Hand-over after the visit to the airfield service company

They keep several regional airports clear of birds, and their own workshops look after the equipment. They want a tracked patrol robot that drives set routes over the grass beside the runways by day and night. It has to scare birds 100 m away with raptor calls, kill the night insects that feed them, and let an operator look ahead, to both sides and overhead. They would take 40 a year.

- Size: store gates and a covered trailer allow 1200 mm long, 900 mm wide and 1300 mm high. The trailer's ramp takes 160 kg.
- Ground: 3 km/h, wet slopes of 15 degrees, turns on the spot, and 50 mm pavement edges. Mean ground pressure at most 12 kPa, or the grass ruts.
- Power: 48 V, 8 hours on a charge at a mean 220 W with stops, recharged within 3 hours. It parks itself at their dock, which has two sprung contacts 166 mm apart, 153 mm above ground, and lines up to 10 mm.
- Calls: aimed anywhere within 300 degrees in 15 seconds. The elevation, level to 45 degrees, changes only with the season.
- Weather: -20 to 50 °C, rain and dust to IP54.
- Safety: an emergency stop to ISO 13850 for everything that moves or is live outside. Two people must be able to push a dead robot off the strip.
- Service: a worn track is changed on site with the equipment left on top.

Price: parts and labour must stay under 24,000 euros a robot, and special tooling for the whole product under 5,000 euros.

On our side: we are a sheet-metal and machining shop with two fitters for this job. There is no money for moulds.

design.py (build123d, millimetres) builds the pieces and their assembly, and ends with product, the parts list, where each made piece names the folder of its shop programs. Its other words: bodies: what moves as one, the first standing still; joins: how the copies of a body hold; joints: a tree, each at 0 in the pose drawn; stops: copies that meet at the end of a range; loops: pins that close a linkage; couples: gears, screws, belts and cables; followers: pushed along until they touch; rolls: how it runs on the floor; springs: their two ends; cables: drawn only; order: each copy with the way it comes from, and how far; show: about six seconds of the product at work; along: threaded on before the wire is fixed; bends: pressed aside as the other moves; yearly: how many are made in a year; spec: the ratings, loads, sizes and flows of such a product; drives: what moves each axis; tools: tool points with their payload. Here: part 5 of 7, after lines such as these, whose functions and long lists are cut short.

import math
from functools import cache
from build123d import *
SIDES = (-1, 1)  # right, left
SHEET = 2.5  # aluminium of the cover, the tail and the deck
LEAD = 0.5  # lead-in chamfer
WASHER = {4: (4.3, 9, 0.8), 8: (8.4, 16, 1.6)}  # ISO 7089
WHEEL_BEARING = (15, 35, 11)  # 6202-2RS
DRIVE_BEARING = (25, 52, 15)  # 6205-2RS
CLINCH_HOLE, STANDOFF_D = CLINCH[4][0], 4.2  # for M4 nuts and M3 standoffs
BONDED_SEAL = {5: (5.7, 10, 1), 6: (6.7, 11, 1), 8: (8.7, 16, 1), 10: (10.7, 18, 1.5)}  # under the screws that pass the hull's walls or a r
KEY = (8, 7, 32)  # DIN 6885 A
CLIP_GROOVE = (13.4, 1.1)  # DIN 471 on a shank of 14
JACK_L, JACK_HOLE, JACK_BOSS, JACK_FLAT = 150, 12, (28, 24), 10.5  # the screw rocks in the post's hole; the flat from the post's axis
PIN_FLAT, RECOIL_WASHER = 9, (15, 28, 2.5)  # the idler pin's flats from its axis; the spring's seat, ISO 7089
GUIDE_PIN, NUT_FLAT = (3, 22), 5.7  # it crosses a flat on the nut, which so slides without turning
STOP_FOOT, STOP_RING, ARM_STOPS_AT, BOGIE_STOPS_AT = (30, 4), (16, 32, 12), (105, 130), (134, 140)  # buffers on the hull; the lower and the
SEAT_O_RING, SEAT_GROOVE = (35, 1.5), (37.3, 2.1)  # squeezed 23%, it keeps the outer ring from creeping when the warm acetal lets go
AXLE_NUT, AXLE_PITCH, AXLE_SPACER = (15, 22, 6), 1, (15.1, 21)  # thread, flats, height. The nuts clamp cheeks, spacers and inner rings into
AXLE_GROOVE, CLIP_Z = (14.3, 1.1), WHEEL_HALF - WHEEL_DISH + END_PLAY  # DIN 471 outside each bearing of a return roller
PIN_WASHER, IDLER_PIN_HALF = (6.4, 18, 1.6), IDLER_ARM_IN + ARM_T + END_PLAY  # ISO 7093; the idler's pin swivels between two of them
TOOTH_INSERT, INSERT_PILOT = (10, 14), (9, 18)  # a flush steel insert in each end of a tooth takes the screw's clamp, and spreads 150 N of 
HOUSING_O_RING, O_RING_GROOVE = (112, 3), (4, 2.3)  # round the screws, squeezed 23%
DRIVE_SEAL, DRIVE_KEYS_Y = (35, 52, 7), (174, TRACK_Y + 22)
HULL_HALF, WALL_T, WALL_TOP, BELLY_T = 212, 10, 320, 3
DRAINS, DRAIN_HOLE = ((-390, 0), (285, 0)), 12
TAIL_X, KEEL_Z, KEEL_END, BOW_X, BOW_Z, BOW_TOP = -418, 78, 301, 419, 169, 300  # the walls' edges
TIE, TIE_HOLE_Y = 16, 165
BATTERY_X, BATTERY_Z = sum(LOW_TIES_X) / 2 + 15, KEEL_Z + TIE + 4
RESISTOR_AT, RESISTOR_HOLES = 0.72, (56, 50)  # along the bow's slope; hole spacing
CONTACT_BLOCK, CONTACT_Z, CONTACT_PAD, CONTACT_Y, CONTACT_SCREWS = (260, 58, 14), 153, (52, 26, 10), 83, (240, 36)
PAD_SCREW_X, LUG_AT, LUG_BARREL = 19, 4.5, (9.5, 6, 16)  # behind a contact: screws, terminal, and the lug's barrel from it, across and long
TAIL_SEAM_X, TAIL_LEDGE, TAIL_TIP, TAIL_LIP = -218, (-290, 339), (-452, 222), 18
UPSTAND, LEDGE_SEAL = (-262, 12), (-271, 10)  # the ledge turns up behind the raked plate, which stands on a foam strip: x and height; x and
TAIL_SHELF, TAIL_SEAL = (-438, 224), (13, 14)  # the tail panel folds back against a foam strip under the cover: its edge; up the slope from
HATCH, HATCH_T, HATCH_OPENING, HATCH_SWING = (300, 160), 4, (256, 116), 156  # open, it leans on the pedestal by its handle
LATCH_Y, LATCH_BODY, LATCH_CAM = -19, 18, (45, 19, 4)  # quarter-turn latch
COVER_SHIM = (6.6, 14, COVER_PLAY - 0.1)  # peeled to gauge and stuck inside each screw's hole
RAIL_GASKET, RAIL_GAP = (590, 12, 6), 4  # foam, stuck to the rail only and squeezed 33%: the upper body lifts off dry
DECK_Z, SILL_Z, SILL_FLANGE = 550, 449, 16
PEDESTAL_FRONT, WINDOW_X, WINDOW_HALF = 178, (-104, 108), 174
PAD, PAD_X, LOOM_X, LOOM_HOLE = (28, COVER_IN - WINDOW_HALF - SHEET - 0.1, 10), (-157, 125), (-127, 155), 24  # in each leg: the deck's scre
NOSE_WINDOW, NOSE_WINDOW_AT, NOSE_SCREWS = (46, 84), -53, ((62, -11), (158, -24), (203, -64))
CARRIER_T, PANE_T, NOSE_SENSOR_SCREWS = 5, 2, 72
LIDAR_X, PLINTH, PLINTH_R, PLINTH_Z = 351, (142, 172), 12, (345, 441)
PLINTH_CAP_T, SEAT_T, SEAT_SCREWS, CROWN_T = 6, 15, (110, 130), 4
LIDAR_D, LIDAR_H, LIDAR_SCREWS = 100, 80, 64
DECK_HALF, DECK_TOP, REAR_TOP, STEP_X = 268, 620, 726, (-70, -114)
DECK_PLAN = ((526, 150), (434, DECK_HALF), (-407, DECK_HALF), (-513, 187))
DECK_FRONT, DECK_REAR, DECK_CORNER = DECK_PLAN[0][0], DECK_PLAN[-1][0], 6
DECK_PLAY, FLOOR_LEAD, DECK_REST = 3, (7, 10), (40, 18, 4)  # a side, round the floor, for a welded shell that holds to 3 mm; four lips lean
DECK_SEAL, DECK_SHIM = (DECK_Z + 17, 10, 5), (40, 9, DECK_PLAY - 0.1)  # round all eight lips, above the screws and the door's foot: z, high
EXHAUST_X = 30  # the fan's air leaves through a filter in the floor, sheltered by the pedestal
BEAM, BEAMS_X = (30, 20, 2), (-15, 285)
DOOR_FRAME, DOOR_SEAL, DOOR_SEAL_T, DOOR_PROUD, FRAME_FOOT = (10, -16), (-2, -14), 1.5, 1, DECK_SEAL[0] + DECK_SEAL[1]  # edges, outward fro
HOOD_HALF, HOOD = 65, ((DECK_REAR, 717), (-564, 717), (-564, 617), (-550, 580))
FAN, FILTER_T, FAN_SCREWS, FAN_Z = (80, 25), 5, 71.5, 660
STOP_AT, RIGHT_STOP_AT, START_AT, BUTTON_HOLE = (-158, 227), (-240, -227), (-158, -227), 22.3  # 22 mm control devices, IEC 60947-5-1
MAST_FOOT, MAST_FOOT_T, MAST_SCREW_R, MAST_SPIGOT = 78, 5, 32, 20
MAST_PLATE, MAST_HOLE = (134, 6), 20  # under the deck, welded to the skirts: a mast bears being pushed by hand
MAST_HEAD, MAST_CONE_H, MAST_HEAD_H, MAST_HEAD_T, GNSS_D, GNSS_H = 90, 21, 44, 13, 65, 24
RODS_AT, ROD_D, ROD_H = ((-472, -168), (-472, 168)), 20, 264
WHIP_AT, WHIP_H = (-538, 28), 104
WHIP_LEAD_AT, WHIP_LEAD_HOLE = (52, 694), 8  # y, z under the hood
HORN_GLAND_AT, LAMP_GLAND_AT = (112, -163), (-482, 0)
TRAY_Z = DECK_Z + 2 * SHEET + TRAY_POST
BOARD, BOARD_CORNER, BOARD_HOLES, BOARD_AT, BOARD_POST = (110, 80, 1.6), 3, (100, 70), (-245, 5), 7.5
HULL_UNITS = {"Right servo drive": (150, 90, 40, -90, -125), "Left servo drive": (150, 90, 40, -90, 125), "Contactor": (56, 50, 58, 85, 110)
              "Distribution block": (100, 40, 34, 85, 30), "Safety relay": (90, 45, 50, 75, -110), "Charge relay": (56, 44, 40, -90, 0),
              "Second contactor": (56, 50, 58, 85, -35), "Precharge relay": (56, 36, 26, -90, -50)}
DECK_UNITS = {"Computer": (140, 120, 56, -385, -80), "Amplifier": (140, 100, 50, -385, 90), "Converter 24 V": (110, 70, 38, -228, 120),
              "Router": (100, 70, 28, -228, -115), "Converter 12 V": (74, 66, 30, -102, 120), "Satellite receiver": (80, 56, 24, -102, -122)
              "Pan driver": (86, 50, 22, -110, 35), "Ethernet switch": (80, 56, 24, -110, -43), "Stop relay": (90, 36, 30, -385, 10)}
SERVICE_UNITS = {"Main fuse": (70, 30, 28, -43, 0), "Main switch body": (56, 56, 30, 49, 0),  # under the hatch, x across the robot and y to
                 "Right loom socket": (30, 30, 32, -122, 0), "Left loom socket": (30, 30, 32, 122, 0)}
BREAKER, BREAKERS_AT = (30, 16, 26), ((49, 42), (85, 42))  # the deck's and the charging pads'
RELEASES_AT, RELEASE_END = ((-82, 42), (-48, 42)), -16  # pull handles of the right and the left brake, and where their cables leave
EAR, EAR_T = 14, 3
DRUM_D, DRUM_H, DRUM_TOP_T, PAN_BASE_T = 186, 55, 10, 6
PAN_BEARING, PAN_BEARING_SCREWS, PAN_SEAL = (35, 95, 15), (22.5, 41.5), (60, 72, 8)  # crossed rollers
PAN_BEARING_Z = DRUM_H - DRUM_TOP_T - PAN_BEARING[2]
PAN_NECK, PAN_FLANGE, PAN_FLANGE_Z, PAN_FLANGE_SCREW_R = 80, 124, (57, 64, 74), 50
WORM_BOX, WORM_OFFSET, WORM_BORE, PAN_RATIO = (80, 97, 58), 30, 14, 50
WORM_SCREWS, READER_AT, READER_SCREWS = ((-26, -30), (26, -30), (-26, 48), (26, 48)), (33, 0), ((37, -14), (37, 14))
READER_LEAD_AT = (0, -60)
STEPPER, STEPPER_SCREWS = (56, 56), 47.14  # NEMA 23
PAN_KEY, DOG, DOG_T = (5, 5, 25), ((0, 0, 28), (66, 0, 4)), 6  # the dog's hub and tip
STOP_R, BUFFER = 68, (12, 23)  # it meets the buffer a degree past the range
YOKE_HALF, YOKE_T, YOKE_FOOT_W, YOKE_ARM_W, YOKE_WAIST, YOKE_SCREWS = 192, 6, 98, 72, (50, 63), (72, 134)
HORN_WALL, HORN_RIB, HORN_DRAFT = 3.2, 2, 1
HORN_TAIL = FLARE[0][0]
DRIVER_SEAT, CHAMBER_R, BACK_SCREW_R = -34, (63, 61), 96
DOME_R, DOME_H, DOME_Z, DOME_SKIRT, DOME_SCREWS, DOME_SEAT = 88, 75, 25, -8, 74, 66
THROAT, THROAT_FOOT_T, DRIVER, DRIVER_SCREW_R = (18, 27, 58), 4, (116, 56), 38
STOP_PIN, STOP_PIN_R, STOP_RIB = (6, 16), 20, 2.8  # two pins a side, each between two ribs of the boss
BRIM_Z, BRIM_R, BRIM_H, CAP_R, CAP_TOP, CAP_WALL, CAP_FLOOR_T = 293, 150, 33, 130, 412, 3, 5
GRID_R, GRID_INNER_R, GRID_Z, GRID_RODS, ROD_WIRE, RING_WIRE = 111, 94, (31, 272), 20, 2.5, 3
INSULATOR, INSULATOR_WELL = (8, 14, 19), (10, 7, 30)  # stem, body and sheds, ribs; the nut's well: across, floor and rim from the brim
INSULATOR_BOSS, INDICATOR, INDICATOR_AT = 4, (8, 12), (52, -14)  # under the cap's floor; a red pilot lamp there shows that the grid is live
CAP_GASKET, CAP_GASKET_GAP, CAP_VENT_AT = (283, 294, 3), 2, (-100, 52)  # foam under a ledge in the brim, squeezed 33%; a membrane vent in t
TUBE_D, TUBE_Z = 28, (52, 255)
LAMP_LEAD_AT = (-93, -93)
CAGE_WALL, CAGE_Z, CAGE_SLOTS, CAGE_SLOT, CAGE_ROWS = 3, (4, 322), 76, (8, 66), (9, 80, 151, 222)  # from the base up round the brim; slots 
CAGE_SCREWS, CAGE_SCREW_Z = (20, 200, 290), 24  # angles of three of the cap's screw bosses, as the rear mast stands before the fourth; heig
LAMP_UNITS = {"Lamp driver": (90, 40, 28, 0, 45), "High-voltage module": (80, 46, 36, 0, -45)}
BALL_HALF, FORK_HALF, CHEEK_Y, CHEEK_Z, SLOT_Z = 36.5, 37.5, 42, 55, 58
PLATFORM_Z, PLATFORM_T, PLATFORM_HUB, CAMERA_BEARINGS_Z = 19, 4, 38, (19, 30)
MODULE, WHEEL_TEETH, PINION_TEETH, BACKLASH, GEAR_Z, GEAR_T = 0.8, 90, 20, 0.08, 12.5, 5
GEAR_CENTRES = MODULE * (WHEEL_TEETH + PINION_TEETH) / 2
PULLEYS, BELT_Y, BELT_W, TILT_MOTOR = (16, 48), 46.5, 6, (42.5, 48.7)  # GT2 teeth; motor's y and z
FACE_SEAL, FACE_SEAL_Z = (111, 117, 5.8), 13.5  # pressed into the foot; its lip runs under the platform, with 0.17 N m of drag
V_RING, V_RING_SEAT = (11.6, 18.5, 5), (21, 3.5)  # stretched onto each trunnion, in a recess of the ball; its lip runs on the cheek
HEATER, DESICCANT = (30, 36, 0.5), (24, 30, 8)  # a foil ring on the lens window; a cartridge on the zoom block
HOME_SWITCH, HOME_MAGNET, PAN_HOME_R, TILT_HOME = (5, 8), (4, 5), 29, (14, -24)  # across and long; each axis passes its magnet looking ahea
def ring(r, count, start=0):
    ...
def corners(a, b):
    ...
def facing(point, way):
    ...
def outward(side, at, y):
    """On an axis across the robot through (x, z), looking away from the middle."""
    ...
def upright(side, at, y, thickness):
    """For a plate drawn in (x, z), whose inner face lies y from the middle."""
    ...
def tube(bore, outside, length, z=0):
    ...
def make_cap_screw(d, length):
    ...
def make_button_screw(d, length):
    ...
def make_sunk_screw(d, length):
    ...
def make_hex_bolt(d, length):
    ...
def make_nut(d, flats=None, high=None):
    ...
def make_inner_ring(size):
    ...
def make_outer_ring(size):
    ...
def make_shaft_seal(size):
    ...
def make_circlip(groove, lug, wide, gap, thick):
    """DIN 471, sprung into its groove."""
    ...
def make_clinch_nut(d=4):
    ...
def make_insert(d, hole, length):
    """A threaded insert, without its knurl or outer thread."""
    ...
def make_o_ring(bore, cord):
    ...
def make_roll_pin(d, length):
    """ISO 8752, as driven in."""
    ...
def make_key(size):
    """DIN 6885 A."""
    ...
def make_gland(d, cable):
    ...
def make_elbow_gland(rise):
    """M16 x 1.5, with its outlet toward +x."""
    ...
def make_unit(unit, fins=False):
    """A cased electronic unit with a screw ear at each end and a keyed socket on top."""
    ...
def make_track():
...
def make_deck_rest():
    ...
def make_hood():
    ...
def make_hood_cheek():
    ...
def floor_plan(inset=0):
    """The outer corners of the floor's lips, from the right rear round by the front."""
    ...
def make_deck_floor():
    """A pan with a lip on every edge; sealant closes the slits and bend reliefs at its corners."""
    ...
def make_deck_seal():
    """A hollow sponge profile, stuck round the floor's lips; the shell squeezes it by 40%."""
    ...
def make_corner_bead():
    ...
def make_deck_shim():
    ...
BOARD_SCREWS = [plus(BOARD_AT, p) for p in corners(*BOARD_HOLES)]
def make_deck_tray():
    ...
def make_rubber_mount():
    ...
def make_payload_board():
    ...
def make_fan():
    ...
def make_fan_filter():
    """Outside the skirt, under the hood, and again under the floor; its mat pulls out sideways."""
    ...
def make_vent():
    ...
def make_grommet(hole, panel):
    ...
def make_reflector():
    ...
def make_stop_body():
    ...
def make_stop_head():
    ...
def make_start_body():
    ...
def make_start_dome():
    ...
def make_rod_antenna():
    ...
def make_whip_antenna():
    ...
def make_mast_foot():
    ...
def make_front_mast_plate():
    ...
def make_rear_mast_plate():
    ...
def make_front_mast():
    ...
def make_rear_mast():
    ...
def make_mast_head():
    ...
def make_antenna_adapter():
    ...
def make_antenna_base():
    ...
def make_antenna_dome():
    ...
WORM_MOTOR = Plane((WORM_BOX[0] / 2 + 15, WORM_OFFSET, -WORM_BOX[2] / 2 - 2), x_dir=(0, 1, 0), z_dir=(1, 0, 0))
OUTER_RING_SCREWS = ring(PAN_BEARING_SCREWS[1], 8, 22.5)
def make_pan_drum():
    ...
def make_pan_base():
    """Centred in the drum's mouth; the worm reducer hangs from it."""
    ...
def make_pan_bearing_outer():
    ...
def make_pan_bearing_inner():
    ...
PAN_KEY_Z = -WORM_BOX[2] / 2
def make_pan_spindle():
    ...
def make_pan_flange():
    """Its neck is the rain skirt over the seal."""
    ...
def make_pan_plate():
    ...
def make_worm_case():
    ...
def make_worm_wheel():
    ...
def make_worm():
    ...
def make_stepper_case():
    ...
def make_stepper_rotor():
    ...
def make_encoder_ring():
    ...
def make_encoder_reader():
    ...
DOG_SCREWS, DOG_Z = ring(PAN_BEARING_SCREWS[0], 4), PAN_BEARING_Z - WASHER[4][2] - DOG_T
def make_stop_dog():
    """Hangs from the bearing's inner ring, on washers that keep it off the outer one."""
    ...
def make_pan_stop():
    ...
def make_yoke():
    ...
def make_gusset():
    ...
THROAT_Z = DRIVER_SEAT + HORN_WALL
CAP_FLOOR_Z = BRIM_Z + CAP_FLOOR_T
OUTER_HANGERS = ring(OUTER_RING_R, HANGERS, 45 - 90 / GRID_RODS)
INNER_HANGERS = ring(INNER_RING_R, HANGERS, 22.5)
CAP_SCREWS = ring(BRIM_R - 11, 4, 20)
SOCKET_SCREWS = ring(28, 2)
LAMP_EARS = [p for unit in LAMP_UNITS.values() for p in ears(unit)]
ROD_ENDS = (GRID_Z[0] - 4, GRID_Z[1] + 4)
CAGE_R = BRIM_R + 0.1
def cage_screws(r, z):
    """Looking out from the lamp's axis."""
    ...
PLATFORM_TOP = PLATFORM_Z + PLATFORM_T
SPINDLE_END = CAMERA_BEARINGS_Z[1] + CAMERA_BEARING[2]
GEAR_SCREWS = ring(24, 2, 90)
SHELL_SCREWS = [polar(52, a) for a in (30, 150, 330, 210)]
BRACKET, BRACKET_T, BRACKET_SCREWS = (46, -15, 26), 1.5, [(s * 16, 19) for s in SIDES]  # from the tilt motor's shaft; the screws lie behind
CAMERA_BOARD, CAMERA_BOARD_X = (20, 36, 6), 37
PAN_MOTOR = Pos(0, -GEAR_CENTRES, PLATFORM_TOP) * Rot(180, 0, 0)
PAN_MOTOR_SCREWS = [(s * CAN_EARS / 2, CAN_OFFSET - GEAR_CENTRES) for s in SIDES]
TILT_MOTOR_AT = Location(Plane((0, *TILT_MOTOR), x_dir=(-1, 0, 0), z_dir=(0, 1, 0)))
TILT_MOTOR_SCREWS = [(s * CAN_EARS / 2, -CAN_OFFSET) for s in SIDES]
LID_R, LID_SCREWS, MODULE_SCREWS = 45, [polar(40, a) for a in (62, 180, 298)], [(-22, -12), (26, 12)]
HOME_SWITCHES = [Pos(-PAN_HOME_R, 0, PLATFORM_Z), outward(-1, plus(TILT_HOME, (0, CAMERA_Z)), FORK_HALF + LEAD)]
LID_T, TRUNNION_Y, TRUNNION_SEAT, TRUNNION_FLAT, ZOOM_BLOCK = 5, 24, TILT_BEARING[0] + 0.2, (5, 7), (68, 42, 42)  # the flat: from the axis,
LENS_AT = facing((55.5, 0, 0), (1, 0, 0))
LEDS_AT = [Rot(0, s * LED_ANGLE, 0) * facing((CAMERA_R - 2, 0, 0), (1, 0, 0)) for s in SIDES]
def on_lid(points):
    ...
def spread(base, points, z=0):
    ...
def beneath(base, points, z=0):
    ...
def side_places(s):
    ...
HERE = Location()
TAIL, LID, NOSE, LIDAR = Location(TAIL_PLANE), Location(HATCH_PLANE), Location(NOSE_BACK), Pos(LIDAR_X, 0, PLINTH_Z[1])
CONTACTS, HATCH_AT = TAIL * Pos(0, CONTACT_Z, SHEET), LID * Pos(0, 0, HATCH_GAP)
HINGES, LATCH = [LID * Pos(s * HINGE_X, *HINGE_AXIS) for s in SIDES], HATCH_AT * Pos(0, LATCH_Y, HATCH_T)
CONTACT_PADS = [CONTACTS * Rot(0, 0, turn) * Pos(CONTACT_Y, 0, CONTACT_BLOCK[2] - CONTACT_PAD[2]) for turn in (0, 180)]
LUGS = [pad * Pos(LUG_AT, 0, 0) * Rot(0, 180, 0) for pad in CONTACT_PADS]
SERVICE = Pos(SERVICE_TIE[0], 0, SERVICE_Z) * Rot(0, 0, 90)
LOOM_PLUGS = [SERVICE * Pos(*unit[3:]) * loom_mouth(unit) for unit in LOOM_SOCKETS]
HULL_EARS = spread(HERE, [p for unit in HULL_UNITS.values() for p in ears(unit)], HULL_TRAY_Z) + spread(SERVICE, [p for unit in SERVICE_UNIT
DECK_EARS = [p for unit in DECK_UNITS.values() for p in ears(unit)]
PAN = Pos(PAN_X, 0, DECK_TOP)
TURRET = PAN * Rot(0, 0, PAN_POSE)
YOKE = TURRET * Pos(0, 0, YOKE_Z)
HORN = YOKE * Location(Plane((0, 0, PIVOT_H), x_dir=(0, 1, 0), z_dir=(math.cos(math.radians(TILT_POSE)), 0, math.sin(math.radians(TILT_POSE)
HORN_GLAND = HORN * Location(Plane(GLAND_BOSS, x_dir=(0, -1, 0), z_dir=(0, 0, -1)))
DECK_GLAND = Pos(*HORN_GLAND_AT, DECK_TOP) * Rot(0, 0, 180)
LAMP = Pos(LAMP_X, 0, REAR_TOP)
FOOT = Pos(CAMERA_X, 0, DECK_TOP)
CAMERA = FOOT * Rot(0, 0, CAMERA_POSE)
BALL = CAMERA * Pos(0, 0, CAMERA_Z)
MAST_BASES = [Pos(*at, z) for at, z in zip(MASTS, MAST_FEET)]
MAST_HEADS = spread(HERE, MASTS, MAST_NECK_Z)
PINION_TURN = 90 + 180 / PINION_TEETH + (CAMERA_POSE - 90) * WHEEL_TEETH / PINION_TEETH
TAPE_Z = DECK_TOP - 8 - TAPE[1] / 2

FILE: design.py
DECK_NOSE = [Vector(x, y, TAPE_Z) for x, y in ((DECK_PLAN[1][0], -DECK_HALF), (DECK_FRONT, -DECK_PLAN[0][1]), (DECK_FRONT, 0), *DECK_PLAN[:2])]
TAPES = [Location(Plane((a + b) / 2, x_dir=b - a, z_dir=(b - a).cross(Vector(0, 0, 1)))) for a, b in zip(DECK_NOSE, DECK_NOSE[1:])]
TIE_MOUNTS = spread(HERE, SILL_SCREW_PLACES, SILL_Z) + BONNET_SCREW_PLACES

RIGHT, LEFT = side_places(-1), side_places(1)
AT = {name: RIGHT[name] + LEFT[name] for name in RIGHT} | {
    # hull
    "Belly": [HERE], "Drain valve": spread(HERE, DRAINS, KEEL_Z - BELLY_T), "Hull tie": [Pos(x, 0, z) * Rot(0, 90 * ((x, z) == TIES[-1]), 0) for x, z in TIES],
    "Battery": [Pos(BATTERY_X, 0, BATTERY_Z)], "Battery screw": spread(HERE, BATTERY_SCREWS, BATTERY_Z + 4),
    "Hull tray": [Pos(0, 0, HULL_TRAY_Z)], "Hull tray screw": spread(HERE, HULL_TRAY_SCREWS, HULL_TRAY_Z),
    **{name: [Pos(*unit[3:], HULL_TRAY_Z)] for name, unit in HULL_UNITS.items()}, **{name: [Pos(*unit[3:], TRAY_Z)] for name, unit in DECK_UNITS.items()},
    "Service plate": [SERVICE], "Service plate screw": spread(SERVICE, ring(TIE_HOLE_Y, 2)), **{name: [SERVICE * Pos(*unit[3:])] for name, unit in SERVICE_UNITS.items()},
    "Main switch knob": [SERVICE * Pos(*SERVICE_UNITS["Main switch body"][3:], SERVICE_UNITS["Main switch body"][2])],
    "Loom plug": LOOM_PLUGS, "Deck breaker": spread(SERVICE, BREAKERS_AT[:1], -SHEET), "Charge breaker": spread(SERVICE, BREAKERS_AT[1:], -SHEET),
    "Release handle": spread(SERVICE, RELEASES_AT), "Breaker nut": spread(SERVICE, BREAKERS_AT), "Release nut": beneath(SERVICE, RELEASES_AT, -SHEET),
    "Ledge seal": [Pos(LEDGE_SEAL[0], 0, TAIL_LEDGE[1])], "Tail seal": beneath(LID, [(0, TAIL_SEAL[0] - math.dist(TAIL_TIP, TAIL_LEDGE) / 2)], -SHEET),
    "Hull unit screw, thread lock": [at * Pos(0, 0, EAR_T) for at in HULL_EARS], "Hull unit nut": [at * Pos(0, 0, -SHEET) * Rot(180, 0, 0) for at in HULL_EARS],
    "Brake resistor": [Location(RESISTOR_PLANE)], "Resistor screw": beneath(Location(RESISTOR_PLANE), corners(*RESISTOR_HOLES), -BELLY_T),
    "Tail panel": [TAIL], "Tail screw": spread(TAIL, TAIL_SCREWS, SHEET), "Tail tie screw": spread(TAIL, TAIL_TIE_SCREWS, SHEET),
    "Contact block": [CONTACTS], "Contact block screw": beneath(CONTACTS, corners(*CONTACT_SCREWS), -SHEET),
    "Contact pad": CONTACT_PADS, "Contact pad screw": [at for pad in CONTACT_PADS for at in beneath(pad, ring(PAD_SCREW_X, 2), CONTACT_PAD[2] - CONTACT_BLOCK[2])],
    "Cable lug": LUGS, "Contact terminal screw": [lug * Pos(0, 0, 1) for lug in LUGS],
    "Tail cover": [HERE], "Hatch gasket": [LID], "Hatch": [HATCH_AT], "Hinge lid leaf": HINGES, "Hinge frame leaf": HINGES,
    "Hinge screw": beneath(HATCH_AT, LID_LEAF_SCREWS) + beneath(LID, FRAME_LEAF_SCREWS, -SHEET),
    "Latch housing": [LATCH], "Latch insert": [LATCH], "Latch cam": [LATCH], "Latch screw": beneath(LATCH, [(0, 0)], CAM_Z - LATCH_CAM[2]),
    "Hatch handle": [HATCH_AT * Pos(0, 0, HATCH_T)], "Handle screw": beneath(HATCH_AT, HANDLE_SCREWS),
    # cover
    "Pedestal front": [Location(Plane((PEDESTAL_FRONT - SHEET, 0, FRONT_PLATE_Z), x_dir=(0, 1, 0), z_dir=(1, 0, 0)))], "Pedestal rear": [Location(RAKE_PLANE) * Pos(0, REAR_PLATE_START, 0)],
    "Sill": [HERE], "Left rear liner": [HERE], "Right rear liner": [HERE], "Bonnet": [HERE], "Chin": [HERE], "Nose plate": [NOSE],
    "Sensor carrier": [NOSE], "Nose screw": spread(NOSE, NOSE_SCREW_PLACES, SHEET), "Nose window": [NOSE * Pos(0, NOSE_WINDOW_AT, 0)],
    "Tie mount screw": TIE_MOUNTS, "Tie mount": [at * Pos(0, 0, -SHEET) * Rot(180, 0, 0) for at in TIE_MOUNTS],
    "Obstacle sensor": [NOSE * Pos(0, NOSE_WINDOW_AT, -CARRIER_T)], "Sensor screw": beneath(NOSE, SENSOR_SCREW_PLACES, -CARRIER_T - 4),
    "Plinth front": [Pos(LIDAR_X, 0, PLINTH_Z[0])], "Plinth back": [Pos(LIDAR_X, 0, PLINTH_Z[0])], "Plinth cap": [LIDAR],
    "Seat screw": spread(LIDAR, corners(*SEAT_SCREWS), SEAT_T), "Pillar foot screw": beneath(LIDAR, PILLAR_FEET),
    "Lidar": [LIDAR * Pos(0, 0, SEAT_T)], "Lidar screw": beneath(LIDAR, ring(LIDAR_SCREWS / 2, 2, 90)), "Crown": [Pos(LIDAR_X, 0, DECK_Z)],
    # deck
    "Deck floor": [HERE], "Floor screw": spread(HERE, PAD_SCREWS, DECK_Z + SHEET), "Right skirt": [HERE], "Left skirt": [HERE], "Deck top": [HERE], "Hood": [HERE],
    "Service door": [HERE], "Door frame": [HERE], "Door seal": [HERE], "Door screw": [at * Pos(0, 0, DOOR_PROUD) for at in DOOR_SCREW_PLACES],
    "Door nut": [at * Pos(0, 0, -2 * SHEET) * Rot(180, 0, 0) for at in DOOR_SCREW_PLACES], "Lamp ring": [LAMP, LAMP * Rot(0, 0, 180)],
    "Deck beam": [Pos(x, 0, DECK_TOP - SHEET - BEAM[1] / 2) for x in BEAMS_X], "Deck screw": DECK_SCREWS, "Deck seal": [Pos(0, 0, DECK_SEAL[0])],
    "Corner bead": [Location(Plane((p.X, p.Y, DECK_Z), x_dir=inner - p, z_dir=(0, 0, 1))) for p, inner in zip(floor_plan(), floor_plan(SHEET))],
    "Deck shim": [at * Pos(0, 0, -SHEET - DECK_PLAY) for at in DECK_SCREWS], "Exhaust filter": beneath(HERE, [(EXHAUST_X, 0)], DECK_Z),
    "Deck nut": [at * Pos(0, 0, -2 * SHEET - DECK_PLAY) * Rot(180, 0, 0) for at in DECK_SCREWS],
    "Deck tray": [Pos(0, 0, TRAY_Z)], "Rubber mount": spread(HERE, TRAY_POST_PLACES, DECK_Z + SHEET), "Mount screw": beneath(HERE, TRAY_POST_PLACES, DECK_Z) + spread(HERE, TRAY_POST_PLACES, TRAY_Z),
    "Deck unit screw": spread(HERE, DECK_EARS, TRAY_Z + EAR_T), "Deck unit nut": beneath(HERE, DECK_EARS, TRAY_Z - SHEET),
    "Payload board": [Pos(*BOARD_AT, TRAY_Z + BOARD_POST)], "Board post": spread(HERE, BOARD_SCREWS, TRAY_Z - SHEET), "Board screw": spread(HERE, BOARD_SCREWS, TRAY_Z + BOARD_POST + BOARD[2]),
    "Fan filter": beneath(Location(FAN_PLANE), [(0, 0)], -SHEET), "Fan": [Location(FAN_PLANE)], "Fan screw": spread(Location(FAN_PLANE), corners(FAN_SCREWS, FAN_SCREWS), FAN[1]),
    "Fan nut": beneath(Location(FAN_PLANE), corners(FAN_SCREWS, FAN_SCREWS), -SHEET), "Leg grommet": spread(HERE, LOOM_HOLES, DECK_Z), "Pan grommet": spread(PAN, [READER_LEAD_AT]),
    "Whip grommet": [facing((DECK_REAR, *WHIP_LEAD_AT), (1, 0, 0))], "Mast grommet": [base * Pos(0, 0, -SHEET - MAST_PLATE[1]) for base in MAST_BASES],

    "Vent": beneath(HERE, VENTS, DECK_Z) + beneath(LAMP, [CAP_VENT_AT], BRIM_Z),
    "M12 lock nut": spread(HERE, VENTS, DECK_Z + SHEET) + beneath(HERE, [LAMP_GLAND_AT], REAR_TOP - SHEET) + spread(LAMP, [LAMP_LEAD_AT, CAP_VENT_AT], CAP_FLOOR_Z),
    "Reflector": TAPES[::2], "White reflector": TAPES[1::2],
    "Emergency stop body": spread(HERE, [STOP_AT, RIGHT_STOP_AT], REAR_TOP), "Emergency stop head": spread(HERE, [STOP_AT, RIGHT_STOP_AT], REAR_TOP), "Start button body": [Pos(*START_AT, REAR_TOP)], "Start button dome": [Pos(*START_AT, REAR_TOP)],
    "M22 lock nut": beneath(HERE, [STOP_AT, START_AT], REAR_TOP - SHEET) + beneath(HATCH_AT, [(0, LATCH_Y)]) + beneath(HERE, [RIGHT_STOP_AT], REAR_TOP - SHEET), "Rod antenna": spread(HERE, RODS_AT, REAR_TOP),
    "M16 lock nut": beneath(HERE, RODS_AT, REAR_TOP - SHEET) + beneath(HERE, [HORN_GLAND_AT], DECK_TOP - SHEET),
    "Whip antenna": [Pos(*WHIP_AT, HOOD[0][1])], "Whip nut": beneath(HERE, [WHIP_AT], HOOD[0][1] - SHEET), "Deck gland": [DECK_GLAND],
    "Lamp gland": [Pos(*LAMP_GLAND_AT, REAR_TOP), *beneath(LAMP, [LAMP_LEAD_AT], BRIM_Z)],
    "Mast foot": MAST_BASES, "Front mast": [MAST_BASES[0] * Pos(0, 0, MAST_FOOT_T)], "Rear mast": [MAST_BASES[1] * Pos(0, 0, MAST_FOOT_T)], "Mast head": MAST_HEADS,
    "Antenna adapter": [head * Pos(0, 0, MAST_HEAD_H) for head in MAST_HEADS],
    "Mast screw": [at for base in MAST_BASES for at in spread(base, ring(MAST_SCREW_R, 4, 45), MAST_FOOT_T)],
    "Front mast plate": [Pos(0, 0, DECK_TOP - SHEET)], "Rear mast plate": [Pos(0, 0, REAR_TOP - SHEET)],
    **{f"Satellite antenna {part}": [head * Pos(0, 0, MAST_HEAD_H) for head in MAST_HEADS] for part in ("base", "dome")},
    # horn pan
    "Pan drum": [PAN], "Pan base": [PAN], "Drum screw": beneath(PAN, DRUM_SCREWS, -SHEET), "Pan base screw": beneath(PAN, BASE_SCREWS, -SHEET),
    "Pan bearing outer ring": [PAN * Pos(0, 0, PAN_BEARING_Z + PAN_BEARING[2]) * Rot(180, 0, 22.5)], "Pan bearing inner ring": [TURRET * Pos(0, 0, PAN_BEARING_Z)],
    "Pan bearing screw": beneath(PAN, OUTER_RING_SCREWS, PAN_BEARING_Z + 4.4), "Pan seal": [PAN * Pos(0, 0, DRUM_H - PAN_SEAL[2] - LEAD)],
    "Pan spindle": [TURRET], "Pan flange": [TURRET], "Spindle screw": spread(TURRET, ring(PAN_BEARING_SCREWS[0], 8), PAN_FLANGE_Z[2] - 5),
    "Pan plate": [TURRET * Pos(0, 0, PAN_FLANGE_Z[2])], "Pan plate screw": spread(YOKE, ring(PAN_FLANGE_SCREW_R, 6)), "Pan key": [TURRET * Pos(WORM_BORE / 2 - 3, 0, PAN_KEY_Z) * Rot(0, 90, 0)],
    "Worm reducer case": [PAN], "Worm wheel": [TURRET], "Worm": [PAN], "Worm reducer screw": beneath(PAN, WORM_SCREWS, -WORM_BOX[2]),
    "Pan stepper case": [PAN * Location(WORM_MOTOR)], "Pan stepper rotor": [PAN * Location(WORM_MOTOR)], "Pan stepper screw": spread(PAN * Location(WORM_MOTOR), corners(STEPPER_SCREWS, STEPPER_SCREWS), 5),
    "Pan encoder ring": [TURRET * Pos(0, 0, PAN_BASE_T + LEAD)], "Pan encoder reader": [PAN * Pos(0, 0, PAN_BASE_T)], "Reader screw": spread(PAN, READER_SCREWS, PAN_BASE_T + 10),
    "Stop dog": [TURRET * Pos(0, 0, DOG_Z)], "Dog washer": spread(TURRET, DOG_SCREWS, DOG_Z + DOG_T), "Dog screw, thread lock": beneath(TURRET, DOG_SCREWS, DOG_Z), "Pan stop buffer": [PAN * Pos(-STOP_R, 0, PAN_BASE_T)],
    # horn
    "Yoke": [YOKE], "Yoke washer": spread(YOKE, corners(*YOKE_SCREWS), YOKE_T), "Yoke screw, thread lock": spread(YOKE, corners(*YOKE_SCREWS), YOKE_T + WASHER[8][2]),
    "Horn": [HORN], "Horn throat": [HORN], "Horn dome": [HORN], "Horn back": [HORN],
    "Clamp knob": [HORN * facing((YOKE_HALF, 0, 0), (1, 0, 0))], "Pivot screw, thread lock": [HORN * facing((-YOKE_HALF, 0, 0), (-1, 0, 0))], "Horn gland": [HORN_GLAND],
    "Dome screw": spread(HORN, corners(DOME_SCREWS, DOME_SCREWS), DOME_Z + DOME_H - 16),
    "Horn driver": [HORN * Pos(0, 0, DRIVER_SEAT)], "Driver screw": spread(HORN, ring(DRIVER_SCREW_R, 4), THROAT_Z + THROAT_FOOT_T),
    "Horn back screw": spread(HORN, ring(BACK_SCREW_R, 6), HORN_TAIL + HORN_WALL),
    # insect lamp
    "Lamp base": [LAMP], "Tube holder": [LAMP], "Holder screw": beneath(LAMP, [(0, 0)], 3.2), "Lamp post": spread(LAMP, LAMP_POSTS),
    "Lamp foot seal": beneath(LAMP, LAMP_POSTS, -SHEET), "Lamp foot screw": beneath(LAMP, LAMP_POSTS, -SHEET - BONDED_SEAL[5][2]), "Lamp top screw": spread(LAMP, LAMP_POSTS, CAP_FLOOR_Z),
    "Cap floor": [LAMP * Pos(0, 0, BRIM_Z)], "Lamp cap": [LAMP * Pos(0, 0, BRIM_Z)], "Cap screw": beneath(LAMP, CAP_SCREWS, BRIM_Z),
    "Cap gasket": [LAMP * Pos(0, 0, CAP_FLOOR_Z + CAP_GASKET_GAP - CAP_GASKET[2])], "Grid insulator": spread(LAMP, OUTER_HANGERS + INNER_HANGERS, BRIM_Z),
    "Insulator circlip": spread(LAMP, OUTER_HANGERS + INNER_HANGERS, BRIM_Z - INSULATOR_BOSS - CLIP_GROOVE[1]),
    "Lamp cage": [LAMP], "Cage screw": [LAMP * at for at in cage_screws(CAGE_R + CAGE_WALL, BRIM_Z + CAGE_SCREW_Z)],
    "Pilot lamp": beneath(LAMP, [INDICATOR_AT], BRIM_Z), "Eye seal": [LAMP * Pos(0, 0, CAP_TOP)], "Eye bolt": [LAMP * Pos(0, 0, CAP_TOP + BONDED_SEAL[6][2]) * Rot(0, 0, 70)], "Eye nut": beneath(LAMP, [(0, 0)], CAP_TOP - 2 * CAP_WALL),
    "Outer grid ring": [LAMP * Pos(0, 0, z) for z in GRID_Z], "Inner grid ring": [LAMP * Pos(0, 0, z) for z in GRID_Z],
    "Straight rod": spread(LAMP, ring(GRID_R, GRID_RODS), ROD_ENDS[0]), "Cranked rod": [LAMP * Rot(0, 0, 360 * (k + 0.5) / GRID_RODS) for k in range(GRID_RODS)],
    "Grid hanger": spread(LAMP, OUTER_HANGERS + INNER_HANGERS, GRID_Z[1] + RING_WIRE / 2), "Grid nut": spread(LAMP, OUTER_HANGERS + INNER_HANGERS, BRIM_Z + INSULATOR_WELL[1]),
    "Lamp socket": [LAMP * Pos(0, 0, BRIM_Z)], "Socket screw": spread(LAMP, SOCKET_SCREWS, CAP_FLOOR_Z), "UV tube": [LAMP * Pos(0, 0, TUBE_Z[0])],
    **{name: [LAMP * Pos(*unit[3:], CAP_FLOOR_Z)] for name, unit in LAMP_UNITS.items()},
    "Lamp unit screw": spread(LAMP, LAMP_EARS, CAP_FLOOR_Z + EAR_T),
    # camera
    "Camera foot": [FOOT], "Camera foot screw": beneath(FOOT, CAMERA_SCREWS, -SHEET), "Slip ring body": [FOOT], "Slip ring rotor": [CAMERA], "Slip ring screw": beneath(FOOT, ring(10.5, 2), -2),
    "Camera gear": [FOOT * Pos(0, 0, GEAR_Z)], "Gear screw": spread(FOOT, GEAR_SCREWS, GEAR_Z + GEAR_T), "Camera pinion": [CAMERA * Pos(0, -GEAR_CENTRES, GEAR_Z) * Rot(0, 0, PINION_TURN)],
    **{f"Camera bearing {part} ring": [FOOT * Pos(0, 0, z) for z in CAMERA_BEARINGS_Z] for part in ("inner", "outer")}, "Camera circlip": [FOOT * Pos(0, 0, SPINDLE_END + 0.1)],
    "Camera platform": [CAMERA], "Camera motor": [CAMERA * PAN_MOTOR], "Camera motor shaft": [CAMERA * PAN_MOTOR * Rot(0, 0, -PINION_TURN)], "Camera stepper": [CAMERA * TILT_MOTOR_AT], "Camera stepper shaft": [CAMERA * TILT_MOTOR_AT],
    "Camera pan seal": [FOOT * Pos(0, 0, FACE_SEAL_Z)], "Platform O-ring": [CAMERA * Pos(0, 0, PLATFORM_Z + PLATFORM_T / 2)], "Tilt seal": [BALL * outward(s, (0, 0), BALL_HALF - V_RING_SEAT[1]) for s in SIDES],
    "Window heater": [BALL * LENS_AT * Pos(0, 0, -3 - HEATER[2])], "Desiccant": [BALL * Pos(-10, 0, ZOOM_BLOCK[2] / 2)],
    "Camera motor screw": spread(CAMERA, PAN_MOTOR_SCREWS, PLATFORM_TOP + 1),
    "Tilt motor screw": beneath(CAMERA * TILT_MOTOR_AT, TILT_MOTOR_SCREWS, -1), "Tilt motor nut": spread(CAMERA * TILT_MOTOR_AT, TILT_MOTOR_SCREWS, BRACKET_T),
    "Motor bracket": [CAMERA * TILT_MOTOR_AT], "Bracket screw": spread(CAMERA * TILT_MOTOR_AT, BRACKET_SCREWS, BRACKET_T), "Platform screw": spread(CAMERA, [(CAMERA_BOARD_X, s * 14) for s in SIDES], PLATFORM_TOP + 3),
    "Home switch": [CAMERA * at for at in HOME_SWITCHES], "Home magnet": [FOOT * Pos(-PAN_HOME_R, 0, GEAR_Z), BALL * outward(-1, TILT_HOME, BALL_HALF - LID_T)],
    "Camera controller": [CAMERA * Pos(CAMERA_BOARD_X, 0, PLATFORM_TOP)], "Camera body": [CAMERA], "Shell screw": beneath(CAMERA, SHELL_SCREWS, PLATFORM_Z),
    "Motor pulley": [CAMERA * TILT_MOTOR_AT * Pos(0, 0, BELT_Y - TILT_MOTOR[0])], "Tilt pulley": [BALL * outward(1, (0, 0), BELT_Y)], "Tilt belt": [CAMERA * upright(1, (0, 0), BELT_Y, BELT_W)],
    "Camera ball": [BALL], "Ball lid": [BALL], "Lid screw": [BALL * at * Pos(0, 0, -2.6) for at in on_lid(LID_SCREWS)],
    "Zoom camera block": [BALL], "Zoom block screw": [BALL * at * Pos(0, 0, -8.5) for at in on_lid(MODULE_SCREWS)],
    "Lens window": [BALL * LENS_AT * Pos(0, 0, -3)], "Camera lamp": [BALL * at for at in LEDS_AT],
}


def placed(places, piece):
    return [place * piece for place in places]


if __name__ == "__main__":
    assembly = Compound(children=[
        *placed(AT["Track"], make_track()),  # Track
        *placed(AT["Side plate"], make_side_plate()),  # Side plate
        *placed(AT["Road wheel"], make_road_wheel()),  # Road wheel
        *placed(AT["Idler"], make_idler()),  # Idler
        *placed(AT["Return roller"], make_return_roller()),  # Return roller
        *placed(AT["Wheel bearing inner ring"], make_inner_ring(WHEEL_BEARING)),  # Wheel bearing inner ring
        *placed(AT["Wheel bearing outer ring"], make_outer_ring(WHEEL_BEARING)),  # Wheel bearing outer ring
        *placed(AT["Seat O-ring"], make_o_ring(*SEAT_O_RING)),  # Seat O-ring
        *placed(AT["Wheel axle"], make_wheel_axle()),  # Wheel axle
        *placed(AT["Idler axle"], make_idler_axle()),  # Idler axle
        *placed(AT["Axle spacer"], make_axle_spacer()),  # Axle spacer
        *placed(AT["Idler spacer"], make_idler_spacer()),  # Idler spacer
        *placed(AT["Post spacer"], make_post_spacer()),  # Post spacer
        *placed(AT["Axle nut"], make_nut(*AXLE_NUT)),  # Axle nut
        *placed(AT["Roller axle"], make_roller_axle()),  # Roller axle
        *placed(AT["Axle cup"], make_axle_cup()),  # Axle cup
        *placed(AT["Pivot post"], make_pivot_post()),  # Pivot post
        *placed(AT["Spring post"], make_spring_post()),  # Spring post
        *placed(AT["Post foot"], make_post_foot()),  # Post foot
        *placed(AT["Stop post"], make_stop_post()),  # Stop post
        *placed(AT["Stop ring"], tube(*STOP_RING)),  # Stop ring
        *placed(AT["Stop screw seal"], tube(*BONDED_SEAL[8])),  # Stop screw seal
        *placed(AT["Stop screw, thread lock"], make_cap_screw(8, 25)),  # Stop screw, thread lock
        *placed(AT["Jack post"], make_jack_post()),  # Jack post
        *placed(AT["Jack post screw, thread lock"], make_button_screw(8, 20)),  # Jack post screw, thread lock
        *placed(AT["Spring pin"], make_spring_pin()),  # Spring pin
        *placed(AT["Idler pin"], make_idler_pin()),  # Idler pin
        *placed(AT["Pin washer"], tube(*PIN_WASHER)),  # Pin washer
        *placed(AT["Trailing arm"], make_trailing_arm()),  # Trailing arm
        *placed(AT["Bogie plate"], make_bogie_plate()),  # Bogie plate
        *placed(AT["Idler arm"], make_idler_arm()),  # Idler arm
        *placed(AT["Arm bush"], make_arm_bush()),  # Arm bush
        *placed(AT["Pin screw, thread lock"], make_button_screw(6, 16)),  # Pin screw, thread lock
        *placed(AT["Rear spring"], make_rear_spring()),  # Rear spring
        *placed(AT["Middle spring"], make_middle_spring()),  # Middle spring
        *placed(AT["Bogie spring"], make_bogie_spring()),  # Bogie spring
        *placed(AT["Arm brace"], make_arm_brace()),  # Arm brace
        *placed(AT["Brace screw, thread lock"], make_button_screw(6, 16)),  # Brace screw, thread lock
        *placed(AT["Wheel circlip"], make_circlip(AXLE_GROOVE[0], 3.6, 2.2, 2.4, 1)),  # Wheel circlip
        *placed(AT["Post screw seal"], tube(*BONDED_SEAL[10])),  # Post screw seal
        *placed(AT["Wall screw seal"], tube(*BONDED_SEAL[8])),  # Wall screw seal
        *placed(AT["Housing O-ring"], make_o_ring(*HOUSING_O_RING)),  # Housing O-ring
        *placed(AT["Jack screw"], make_hex_bolt(8, JACK_L)),  # Jack screw
        *placed(AT["Jack sleeve"], make_jack_sleeve()),  # Jack sleeve
        *placed(AT["Jack spring"], make_jack_spring()),  # Jack spring
        *placed(AT["Jack nut"], make_jack_nut()),  # Jack nut
        *placed(AT["Jack circlip"], make_circlip(CLIP_GROOVE[0], 3.5, 2.1, 2.2, 1)),  # Jack circlip
        *placed(AT["Recoil spring"], make_recoil_spring()),  # Recoil spring
        *placed(AT["Recoil washer"], tube(*RECOIL_WASHER)),  # Recoil washer
        *placed(AT["Guide pin"], make_roll_pin(*GUIDE_PIN)),  # Guide pin
        *placed(AT["Post screw, thread lock"], make_cap_screw(10, 35)),  # Post screw, thread lock
        *placed(AT["Plate screw, thread lock"], make_cap_screw(10, 25)),  # Plate screw, thread lock
        *placed(AT["Sprocket disc"], make_sprocket_disc()),  # Sprocket disc
        *placed(AT["Sprocket ring"], make_sprocket_ring()),  # Sprocket ring
        *placed(AT["Sprocket star"], make_sprocket_star()),  # Sprocket star
        *placed(AT["Sprocket hub"], make_sprocket_hub()),  # Sprocket hub
        *placed(AT["Hub washer"], make_hub_washer()),  # Hub washer
        *placed(AT["Seal sleeve"], make_seal_sleeve()),  # Seal sleeve
        *placed(AT["Drive shaft"], make_drive_shaft()),  # Drive shaft
        *placed(AT["Bearing housing"], make_bearing_housing()),  # Bearing housing
        *placed(AT["Tooth screw"], make_cap_screw(6, 25)),  # Tooth screw
        *placed(AT["Tooth insert"], make_insert(6, *TOOTH_INSERT)),  # Tooth insert
        *placed(AT["Hub screw, thread lock"], make_cap_screw(6, 20)),  # Hub screw, thread lock
        *placed(AT["Shaft screw, thread lock"], make_cap_screw(10, 25)),  # Shaft screw, thread lock
        *placed(AT["Housing screw, thread lock"], make_cap_screw(8, 35)),  # Housing screw, thread lock
        *placed(AT["Servo screw, thread lock"], make_cap_screw(5, 20)),  # Servo screw, thread lock
        *placed(AT["Drive seal"], make_shaft_seal(DRIVE_SEAL)),  # Drive seal
        *placed(AT["Drive key"], make_key(KEY)),  # Drive key
        *placed(AT["Drive circlip"], make_circlip(23.9, 4.4, 3, 4.2, 1.2)),  # Drive circlip
        *placed(AT["Drive bearing inner ring"], make_inner_ring(DRIVE_BEARING)),  # Drive bearing inner ring
        *placed(AT["Drive bearing outer ring"], make_outer_ring(DRIVE_BEARING)),  # Drive bearing outer ring
        *placed(AT["Reducer case"], make_reducer_case()),  # Reducer case
        *placed(AT["Reducer output"], make_reducer_output()),  # Reducer output
        *placed(AT["Reducer input"], make_reducer_input()),  # Reducer input
        *placed(AT["Servo stator"], make_servo_stator()),  # Servo stator
        *placed(AT["Servo rotor"], make_servo_rotor()),  # Servo rotor
        *placed(AT["Servo brake"], make_servo_brake()),  # Servo brake
        *placed(AT["Servo encoder"], make_servo_encoder()),  # Servo encoder
        *placed(AT["Hull wall"], make_hull_wall()),  # Hull wall
        *placed(AT["Belly"], make_belly()),  # Belly
        *placed(AT["Drain valve"], make_drain_valve()),  # Drain valve
        *placed(AT["Hull tie"], make_hull_tie()),  # Hull tie
        *placed(AT["Belly screw"], make_cap_screw(5, 12)),  # Belly screw
        *placed(AT["Tie screw"], make_cap_screw(8, 25)),  # Tie screw
        *placed(AT["Battery"], make_battery()),  # Battery
        *placed(AT["Battery screw"], make_cap_screw(6, 16)),  # Battery screw
        *placed(AT["Hull tray"], make_hull_tray()),  # Hull tray
        *placed(AT["Hull tray screw"], make_cap_screw(6, 16)),  # Hull tray screw
        *placed(AT["Right servo drive"], make_unit(HULL_UNITS["Right servo drive"], fins=True)),  # Right servo drive
        *placed(AT["Left servo drive"], make_unit(HULL_UNITS["Left servo drive"], fins=True)),  # Left servo drive
        *placed(AT["Contactor"], make_unit(HULL_UNITS["Contactor"])),  # Contactor
        *placed(AT["Second contactor"], make_unit(HULL_UNITS["Second contactor"])),  # Second contactor
        *placed(AT["Precharge relay"], make_unit(HULL_UNITS["Precharge relay"])),  # Precharge relay
        *placed(AT["Distribution block"], make_unit(HULL_UNITS["Distribution block"])),  # Distribution block
        *placed(AT["Safety relay"], make_unit(HULL_UNITS["Safety relay"])),  # Safety relay
        *placed(AT["Charge relay"], make_unit(HULL_UNITS["Charge relay"])),  # Charge relay
        *placed(AT["Service plate"], make_service_plate()),  # Service plate
        *placed(AT["Service plate screw"], make_cap_screw(6, 16)),  # Service plate screw
        *placed(AT["Main fuse"], make_service_unit(SERVICE_UNITS["Main fuse"])),  # Main fuse
        *placed(AT["Main switch body"], make_service_unit(SERVICE_UNITS["Main switch body"])),  # Main switch body
        *placed(AT["Main switch knob"], make_switch_knob()),  # Main switch knob
        *placed(AT["Right loom socket"], make_loom_socket(SERVICE_UNITS["Right loom socket"])),  # Right loom socket
        *placed(AT["Left loom socket"], make_loom_socket(SERVICE_UNITS["Left loom socket"])),  # Left loom socket
        *placed(AT["Loom plug"], make_loom_plug()),  # Loom plug
        *placed(AT["Deck breaker"], make_breaker()),  # Deck breaker
        *placed(AT["Charge breaker"], make_breaker()),  # Charge breaker
        *placed(AT["Breaker nut"], make_nut(12, 15, 3)),  # Breaker nut
        *placed(AT["Release handle"], make_release_handle()),  # Release handle
        *placed(AT["Release nut"], make_nut(12, 15, 3)),  # Release nut
        *placed(AT["Hull unit screw, thread lock"], make_cap_screw(4, 8)),  # Hull unit screw, thread lock
        *placed(AT["Hull unit nut"], make_clinch_nut()),  # Hull unit nut
        *placed(AT["Deck nut"], make_clinch_nut()),  # Deck nut
        *placed(AT["Deck unit nut"], make_clinch_nut()),  # Deck unit nut
        *placed(AT["Fan nut"], make_clinch_nut()),  # Fan nut
        *placed(AT["Brake resistor"], make_brake_resistor()),  # Brake resistor
        *placed(AT["Resistor screw"], make_cap_screw(4, 8)),  # Resistor screw
        *placed(AT["Tail panel"], make_tail_panel()),  # Tail panel
        *placed(AT["Tail screw"], make_button_screw(5, 12)),  # Tail screw
        *placed(AT["Tail tie screw"], make_button_screw(6, 16)),  # Tail tie screw
        *placed(AT["Contact block"], make_contact_block()),  # Contact block
        *placed(AT["Contact block screw"], make_cap_screw(4, 12)),  # Contact block screw
        *placed(AT["Contact pad"], make_contact_pad()),  # Contact pad
        *placed(AT["Contact pad screw"], make_cap_screw(4, 8)),  # Contact pad screw
        *placed(AT["Cable lug"], make_cable_lug()),  # Cable lug
        *placed(AT["Contact terminal screw"], make_cap_screw(5, 6)),  # Contact terminal screw
        *placed(AT["Tail cover"], make_tail_cover()),  # Tail cover
        *placed(AT["Ledge seal"], make_ledge_seal()),  # Ledge seal
        *placed(AT["Tail seal"], make_tail_seal()),  # Tail seal
        *placed(AT["Seam flap"], make_seam_flap()),  # Seam flap
        *placed(AT["Hatch gasket"], make_hatch_gasket()),  # Hatch gasket
        *placed(AT["Hatch"], make_hatch()),  # Hatch
        *placed(AT["Hinge screw"], make_button_screw(3, 8)),  # Hinge screw
        *placed(AT["Hinge lid leaf"], make_lid_leaf()),  # Hinge lid leaf
        *placed(AT["Hinge frame leaf"], make_frame_leaf()),  # Hinge frame leaf
        *placed(AT["Latch housing"], make_latch_housing()),  # Latch housing
        *placed(AT["Latch insert"], make_latch_insert()),  # Latch insert
        *placed(AT["Latch cam"], make_latch_cam()),  # Latch cam
        *placed(AT["Latch screw"], make_button_screw(6, 8)),  # Latch screw
        *placed(AT["Hatch handle"], make_hatch_handle()),  # Hatch handle
        *placed(AT["Handle screw"], make_button_screw(4, 12)),  # Handle screw
        *placed(AT["Cover side"], make_cover_side()),  # Cover side
        *placed(AT["Cover rail"], make_cover_rail()),  # Cover rail
        *placed(AT["Rail gasket"], strip_of(*RAIL_GASKET)),  # Rail gasket
        *placed(AT["Cover shim"], tube(*COVER_SHIM)),  # Cover shim
        *placed(AT["Pedestal front"], make_pedestal_front()),  # Pedestal front
        *placed(AT["Pedestal rear"], make_pedestal_rear()),  # Pedestal rear
        *placed(AT["Sill"], make_sill()),  # Sill
        *placed(AT["Front liner"], make_front_liner()),  # Front liner
        *placed(AT["Left rear liner"], make_left_rear_liner()),  # Left rear liner
        *placed(AT["Right rear liner"], make_right_rear_liner()),  # Right rear liner
        *placed(AT["Leg pad"], make_leg_pad()),  # Leg pad
        *placed(AT["Bonnet"], make_bonnet()),  # Bonnet
        *placed(AT["Chin"], make_chin()),  # Chin
        *placed(AT["Nose plate"], make_nose_plate()),  # Nose plate
        *placed(AT["Plinth front"], make_plinth_front()),  # Plinth front
        *placed(AT["Plinth back"], make_plinth_back()),  # Plinth back
        *placed(AT["Plinth cap"], make_plinth_cap()),  # Plinth cap
        *placed(AT["Cover screw"], make_button_screw(6, 12)),  # Cover screw
        *placed(AT["Sensor carrier"], make_sensor_carrier()),  # Sensor carrier
        *placed(AT["Nose screw"], make_button_screw(3, 8)),  # Nose screw
        *placed(AT["Tie mount"], make_tie_mount()),  # Tie mount
        *placed(AT["Tie mount screw"], make_button_screw(3, 8)),  # Tie mount screw
        *placed(AT["Nose window"], make_nose_window()),  # Nose window
        *placed(AT["Obstacle sensor"], make_obstacle_sensor()),  # Obstacle sensor
        *placed(AT["Sensor screw"], make_cap_screw(3, 8)),  # Sensor screw
        *placed(AT["Ground sensor"], make_ground_sensor()),  # Ground sensor
        *placed(AT["Lidar seat"], make_lidar_seat()),  # Lidar seat
        *placed(AT["Pillar"], make_pillar()),  # Pillar
        *placed(AT["Hanger"], make_hanger()),  # Hanger
        *placed(AT["Crown"], make_crown()),  # Crown
        *placed(AT["Seat screw"], make_sunk_screw(5, 20)),  # Seat screw
        *placed(AT["Pillar foot screw"], make_sunk_screw(4, 20)),  # Pillar foot screw
        *placed(AT["Pillar screw"], make_cap_screw(5, 12)),  # Pillar screw
        *placed(AT["Crown screw"], make_cap_screw(6, 16)),  # Crown screw
        *placed(AT["Lidar"], make_lidar()),  # Lidar

        *placed(AT["Lidar screw"], make_sunk_screw(5, 25)),  # Lidar screw
        *placed(AT["Deck floor"], make_deck_floor()),  # Deck floor
        *placed(AT["Right skirt"], make_right_skirt()),  # Right skirt
        *placed(AT["Left skirt"], make_left_skirt()),  # Left skirt
        *placed(AT["Deck top"], make_deck_top()),  # Deck top
        *placed(AT["Hood"], make_hood()),  # Hood
        *placed(AT["Hood cheek"], make_hood_cheek()),  # Hood cheek
        *placed(AT["Deck beam"], make_deck_beam()),  # Deck beam
        *placed(AT["Deck rest"], make_deck_rest()),  # Deck rest
        *placed(AT["Service door"], make_service_door()),  # Service door
        *placed(AT["Door frame"], make_door_frame()),  # Door frame
        *placed(AT["Door seal"], make_door_seal()),  # Door seal
        *placed(AT["Door screw"], make_sunk_screw(3, 8)),  # Door screw
        *placed(AT["Door nut"], make_clinch_nut(3)),  # Door nut
        *placed(AT["Lamp ring"], make_lamp_ring()),  # Lamp ring
        *placed(AT["Floor screw"], make_cap_screw(8, 12)),  # Floor screw
        *placed(AT["Deck screw"], make_button_screw(4, 12)),  # Deck screw
        *placed(AT["Deck seal"], make_deck_seal()),  # Deck seal
        *placed(AT["Corner bead"], make_corner_bead()),  # Corner bead
        *placed(AT["Deck shim"], make_deck_shim()),  # Deck shim
        *placed(AT["Deck tray"], make_deck_tray()),  # Deck tray
        *placed(AT["Rubber mount"], make_rubber_mount()),  # Rubber mount
        *placed(AT["Mount screw"], make_button_screw(4, 8)),  # Mount screw
        *placed(AT["Computer"], make_unit(DECK_UNITS["Computer"], fins=True)),  # Computer
        *placed(AT["Amplifier"], make_unit(DECK_UNITS["Amplifier"], fins=True)),  # Amplifier
        *placed(AT["Converter 24 V"], make_unit(DECK_UNITS["Converter 24 V"], fins=True)),  # Converter 24 V
        *placed(AT["Router"], make_unit(DECK_UNITS["Router"])),  # Router
        *placed(AT["Converter 12 V"], make_unit(DECK_UNITS["Converter 12 V"], fins=True)),  # Converter 12 V
        *placed(AT["Satellite receiver"], make_unit(DECK_UNITS["Satellite receiver"])),  # Satellite receiver
        *placed(AT["Pan driver"], make_unit(DECK_UNITS["Pan driver"])),  # Pan driver
        *placed(AT["Stop relay"], make_unit(DECK_UNITS["Stop relay"])),  # Stop relay
        *placed(AT["Ethernet switch"], make_unit(DECK_UNITS["Ethernet switch"])),  # Ethernet switch
        *placed(AT["Deck unit screw"], make_cap_screw(4, 8)),  # Deck unit screw
        *placed(AT["Payload board"], make_payload_board()),  # Payload board
        *placed(AT["Board post"], tube(3, STANDOFF_D, SHEET + BOARD_POST)),  # Board post
        *placed(AT["Board screw"], make_cap_screw(3, 6)),  # Board screw
        *placed(AT["Fan"], make_fan()),  # Fan
        *placed(AT["Fan screw"], make_cap_screw(4, 30)),  # Fan screw
        *placed(AT["Fan filter"], make_fan_filter()),  # Fan filter
        *placed(AT["Exhaust filter"], make_fan_filter()),  # Exhaust filter
        *placed(AT["Leg grommet"], make_grommet(LOOM_HOLE, SHEET)),  # Leg grommet
        *placed(AT["Whip grommet"], make_grommet(WHIP_LEAD_HOLE, SHEET)),  # Whip grommet
        *placed(AT["Mast grommet"], make_grommet(MAST_HOLE, MAST_PLATE[1])),  # Mast grommet
        *placed(AT["Pan grommet"], make_grommet(12, PAN_BASE_T)),  # Pan grommet
        *placed(AT["Vent"], make_vent()),  # Vent
        *placed(AT["M12 lock nut"], make_nut(12, 15, 3)),  # M12 lock nut
        *placed(AT["M16 lock nut"], make_nut(16, 20, 3)),  # M16 lock nut
        *placed(AT["M22 lock nut"], make_nut(22, 27, 5)),  # M22 lock nut
        *placed(AT["Reflector"], make_reflector()),  # Reflector
        *placed(AT["White reflector"], make_reflector()),  # White reflector
        *placed(AT["Emergency stop body"], make_stop_body()),  # Emergency stop body
        *placed(AT["Emergency stop head"], make_stop_head()),  # Emergency stop head
        *placed(AT["Start button body"], make_start_body()),  # Start button body
        *placed(AT["Start button dome"], make_start_dome()),  # Start button dome
        *placed(AT["Rod antenna"], make_rod_antenna()),  # Rod antenna
        *placed(AT["Whip antenna"], make_whip_antenna()),  # Whip antenna
        *placed(AT["Whip nut"], make_nut(8, 13, 4)),  # Whip nut
        *placed(AT["Deck gland"], make_elbow_gland(18)),  # Deck gland
        *placed(AT["Lamp gland"], make_gland(12, 5)),  # Lamp gland
        *placed(AT["Mast foot"], make_mast_foot()),  # Mast foot
        *placed(AT["Front mast"], make_front_mast()),  # Front mast
        *placed(AT["Rear mast"], make_rear_mast()),  # Rear mast
        *placed(AT["Mast head"], make_mast_head()),  # Mast head
        *placed(AT["Antenna adapter"], make_antenna_adapter()),  # Antenna adapter
        *placed(AT["Mast screw"], make_cap_screw(4, 12)),  # Mast screw
        *placed(AT["Front mast plate"], make_front_mast_plate()),  # Front mast plate
        *placed(AT["Rear mast plate"], make_rear_mast_plate()),  # Rear mast plate
        *placed(AT["Satellite antenna base"], make_antenna_base()),  # Satellite antenna base
        *placed(AT["Satellite antenna dome"], make_antenna_dome()),  # Satellite antenna dome
        *placed(AT["Pan drum"], make_pan_drum()),  # Pan drum
        *placed(AT["Pan base"], make_pan_base()),  # Pan base
        *placed(AT["Drum screw"], make_cap_screw(5, 12)),  # Drum screw
        *placed(AT["Pan base screw"], make_cap_screw(5, 12)),  # Pan base screw
        *placed(AT["Pan bearing outer ring"], make_pan_bearing_outer()),  # Pan bearing outer ring
        *placed(AT["Pan bearing inner ring"], make_pan_bearing_inner()),  # Pan bearing inner ring
        *placed(AT["Pan bearing screw"], make_cap_screw(4, 16)),  # Pan bearing screw
        *placed(AT["Pan seal"], make_shaft_seal(PAN_SEAL)),  # Pan seal
        *placed(AT["Pan spindle"], make_pan_spindle()),  # Pan spindle
        *placed(AT["Pan flange"], make_pan_flange()),  # Pan flange
        *placed(AT["Spindle screw"], make_cap_screw(4, 30)),  # Spindle screw
        *placed(AT["Pan plate"], make_pan_plate()),  # Pan plate
        *placed(AT["Pan plate screw"], make_sunk_screw(6, 16)),  # Pan plate screw
        *placed(AT["Pan key"], make_key(PAN_KEY)),  # Pan key
        *placed(AT["Worm reducer case"], make_worm_case()),  # Worm reducer case
        *placed(AT["Worm wheel"], make_worm_wheel()),  # Worm wheel
        *placed(AT["Worm"], make_worm()),  # Worm
        *placed(AT["Worm reducer screw"], make_cap_screw(5, 65)),  # Worm reducer screw
        *placed(AT["Pan stepper case"], make_stepper_case()),  # Pan stepper case
        *placed(AT["Pan stepper rotor"], make_stepper_rotor()),  # Pan stepper rotor
        *placed(AT["Pan stepper screw"], make_cap_screw(4, 12)),  # Pan stepper screw
        *placed(AT["Pan encoder ring"], make_encoder_ring()),  # Pan encoder ring
        *placed(AT["Pan encoder reader"], make_encoder_reader()),  # Pan encoder reader
        *placed(AT["Reader screw"], make_cap_screw(3, 14)),  # Reader screw
        *placed(AT["Stop dog"], make_stop_dog()),  # Stop dog
        *placed(AT["Dog washer"], tube(*WASHER[4])),  # Dog washer
        *placed(AT["Dog screw, thread lock"], make_cap_screw(4, 12)),  # Dog screw, thread lock
        *placed(AT["Tilt stop pin"], make_roll_pin(*STOP_PIN)),  # Tilt stop pin
        *placed(AT["Pan stop buffer"], make_pan_stop()),  # Pan stop buffer
        *placed(AT["Yoke"], make_yoke()),  # Yoke
        *placed(AT["Gusset"], make_gusset()),  # Gusset
        *placed(AT["Yoke washer"], tube(*WASHER[8])),  # Yoke washer
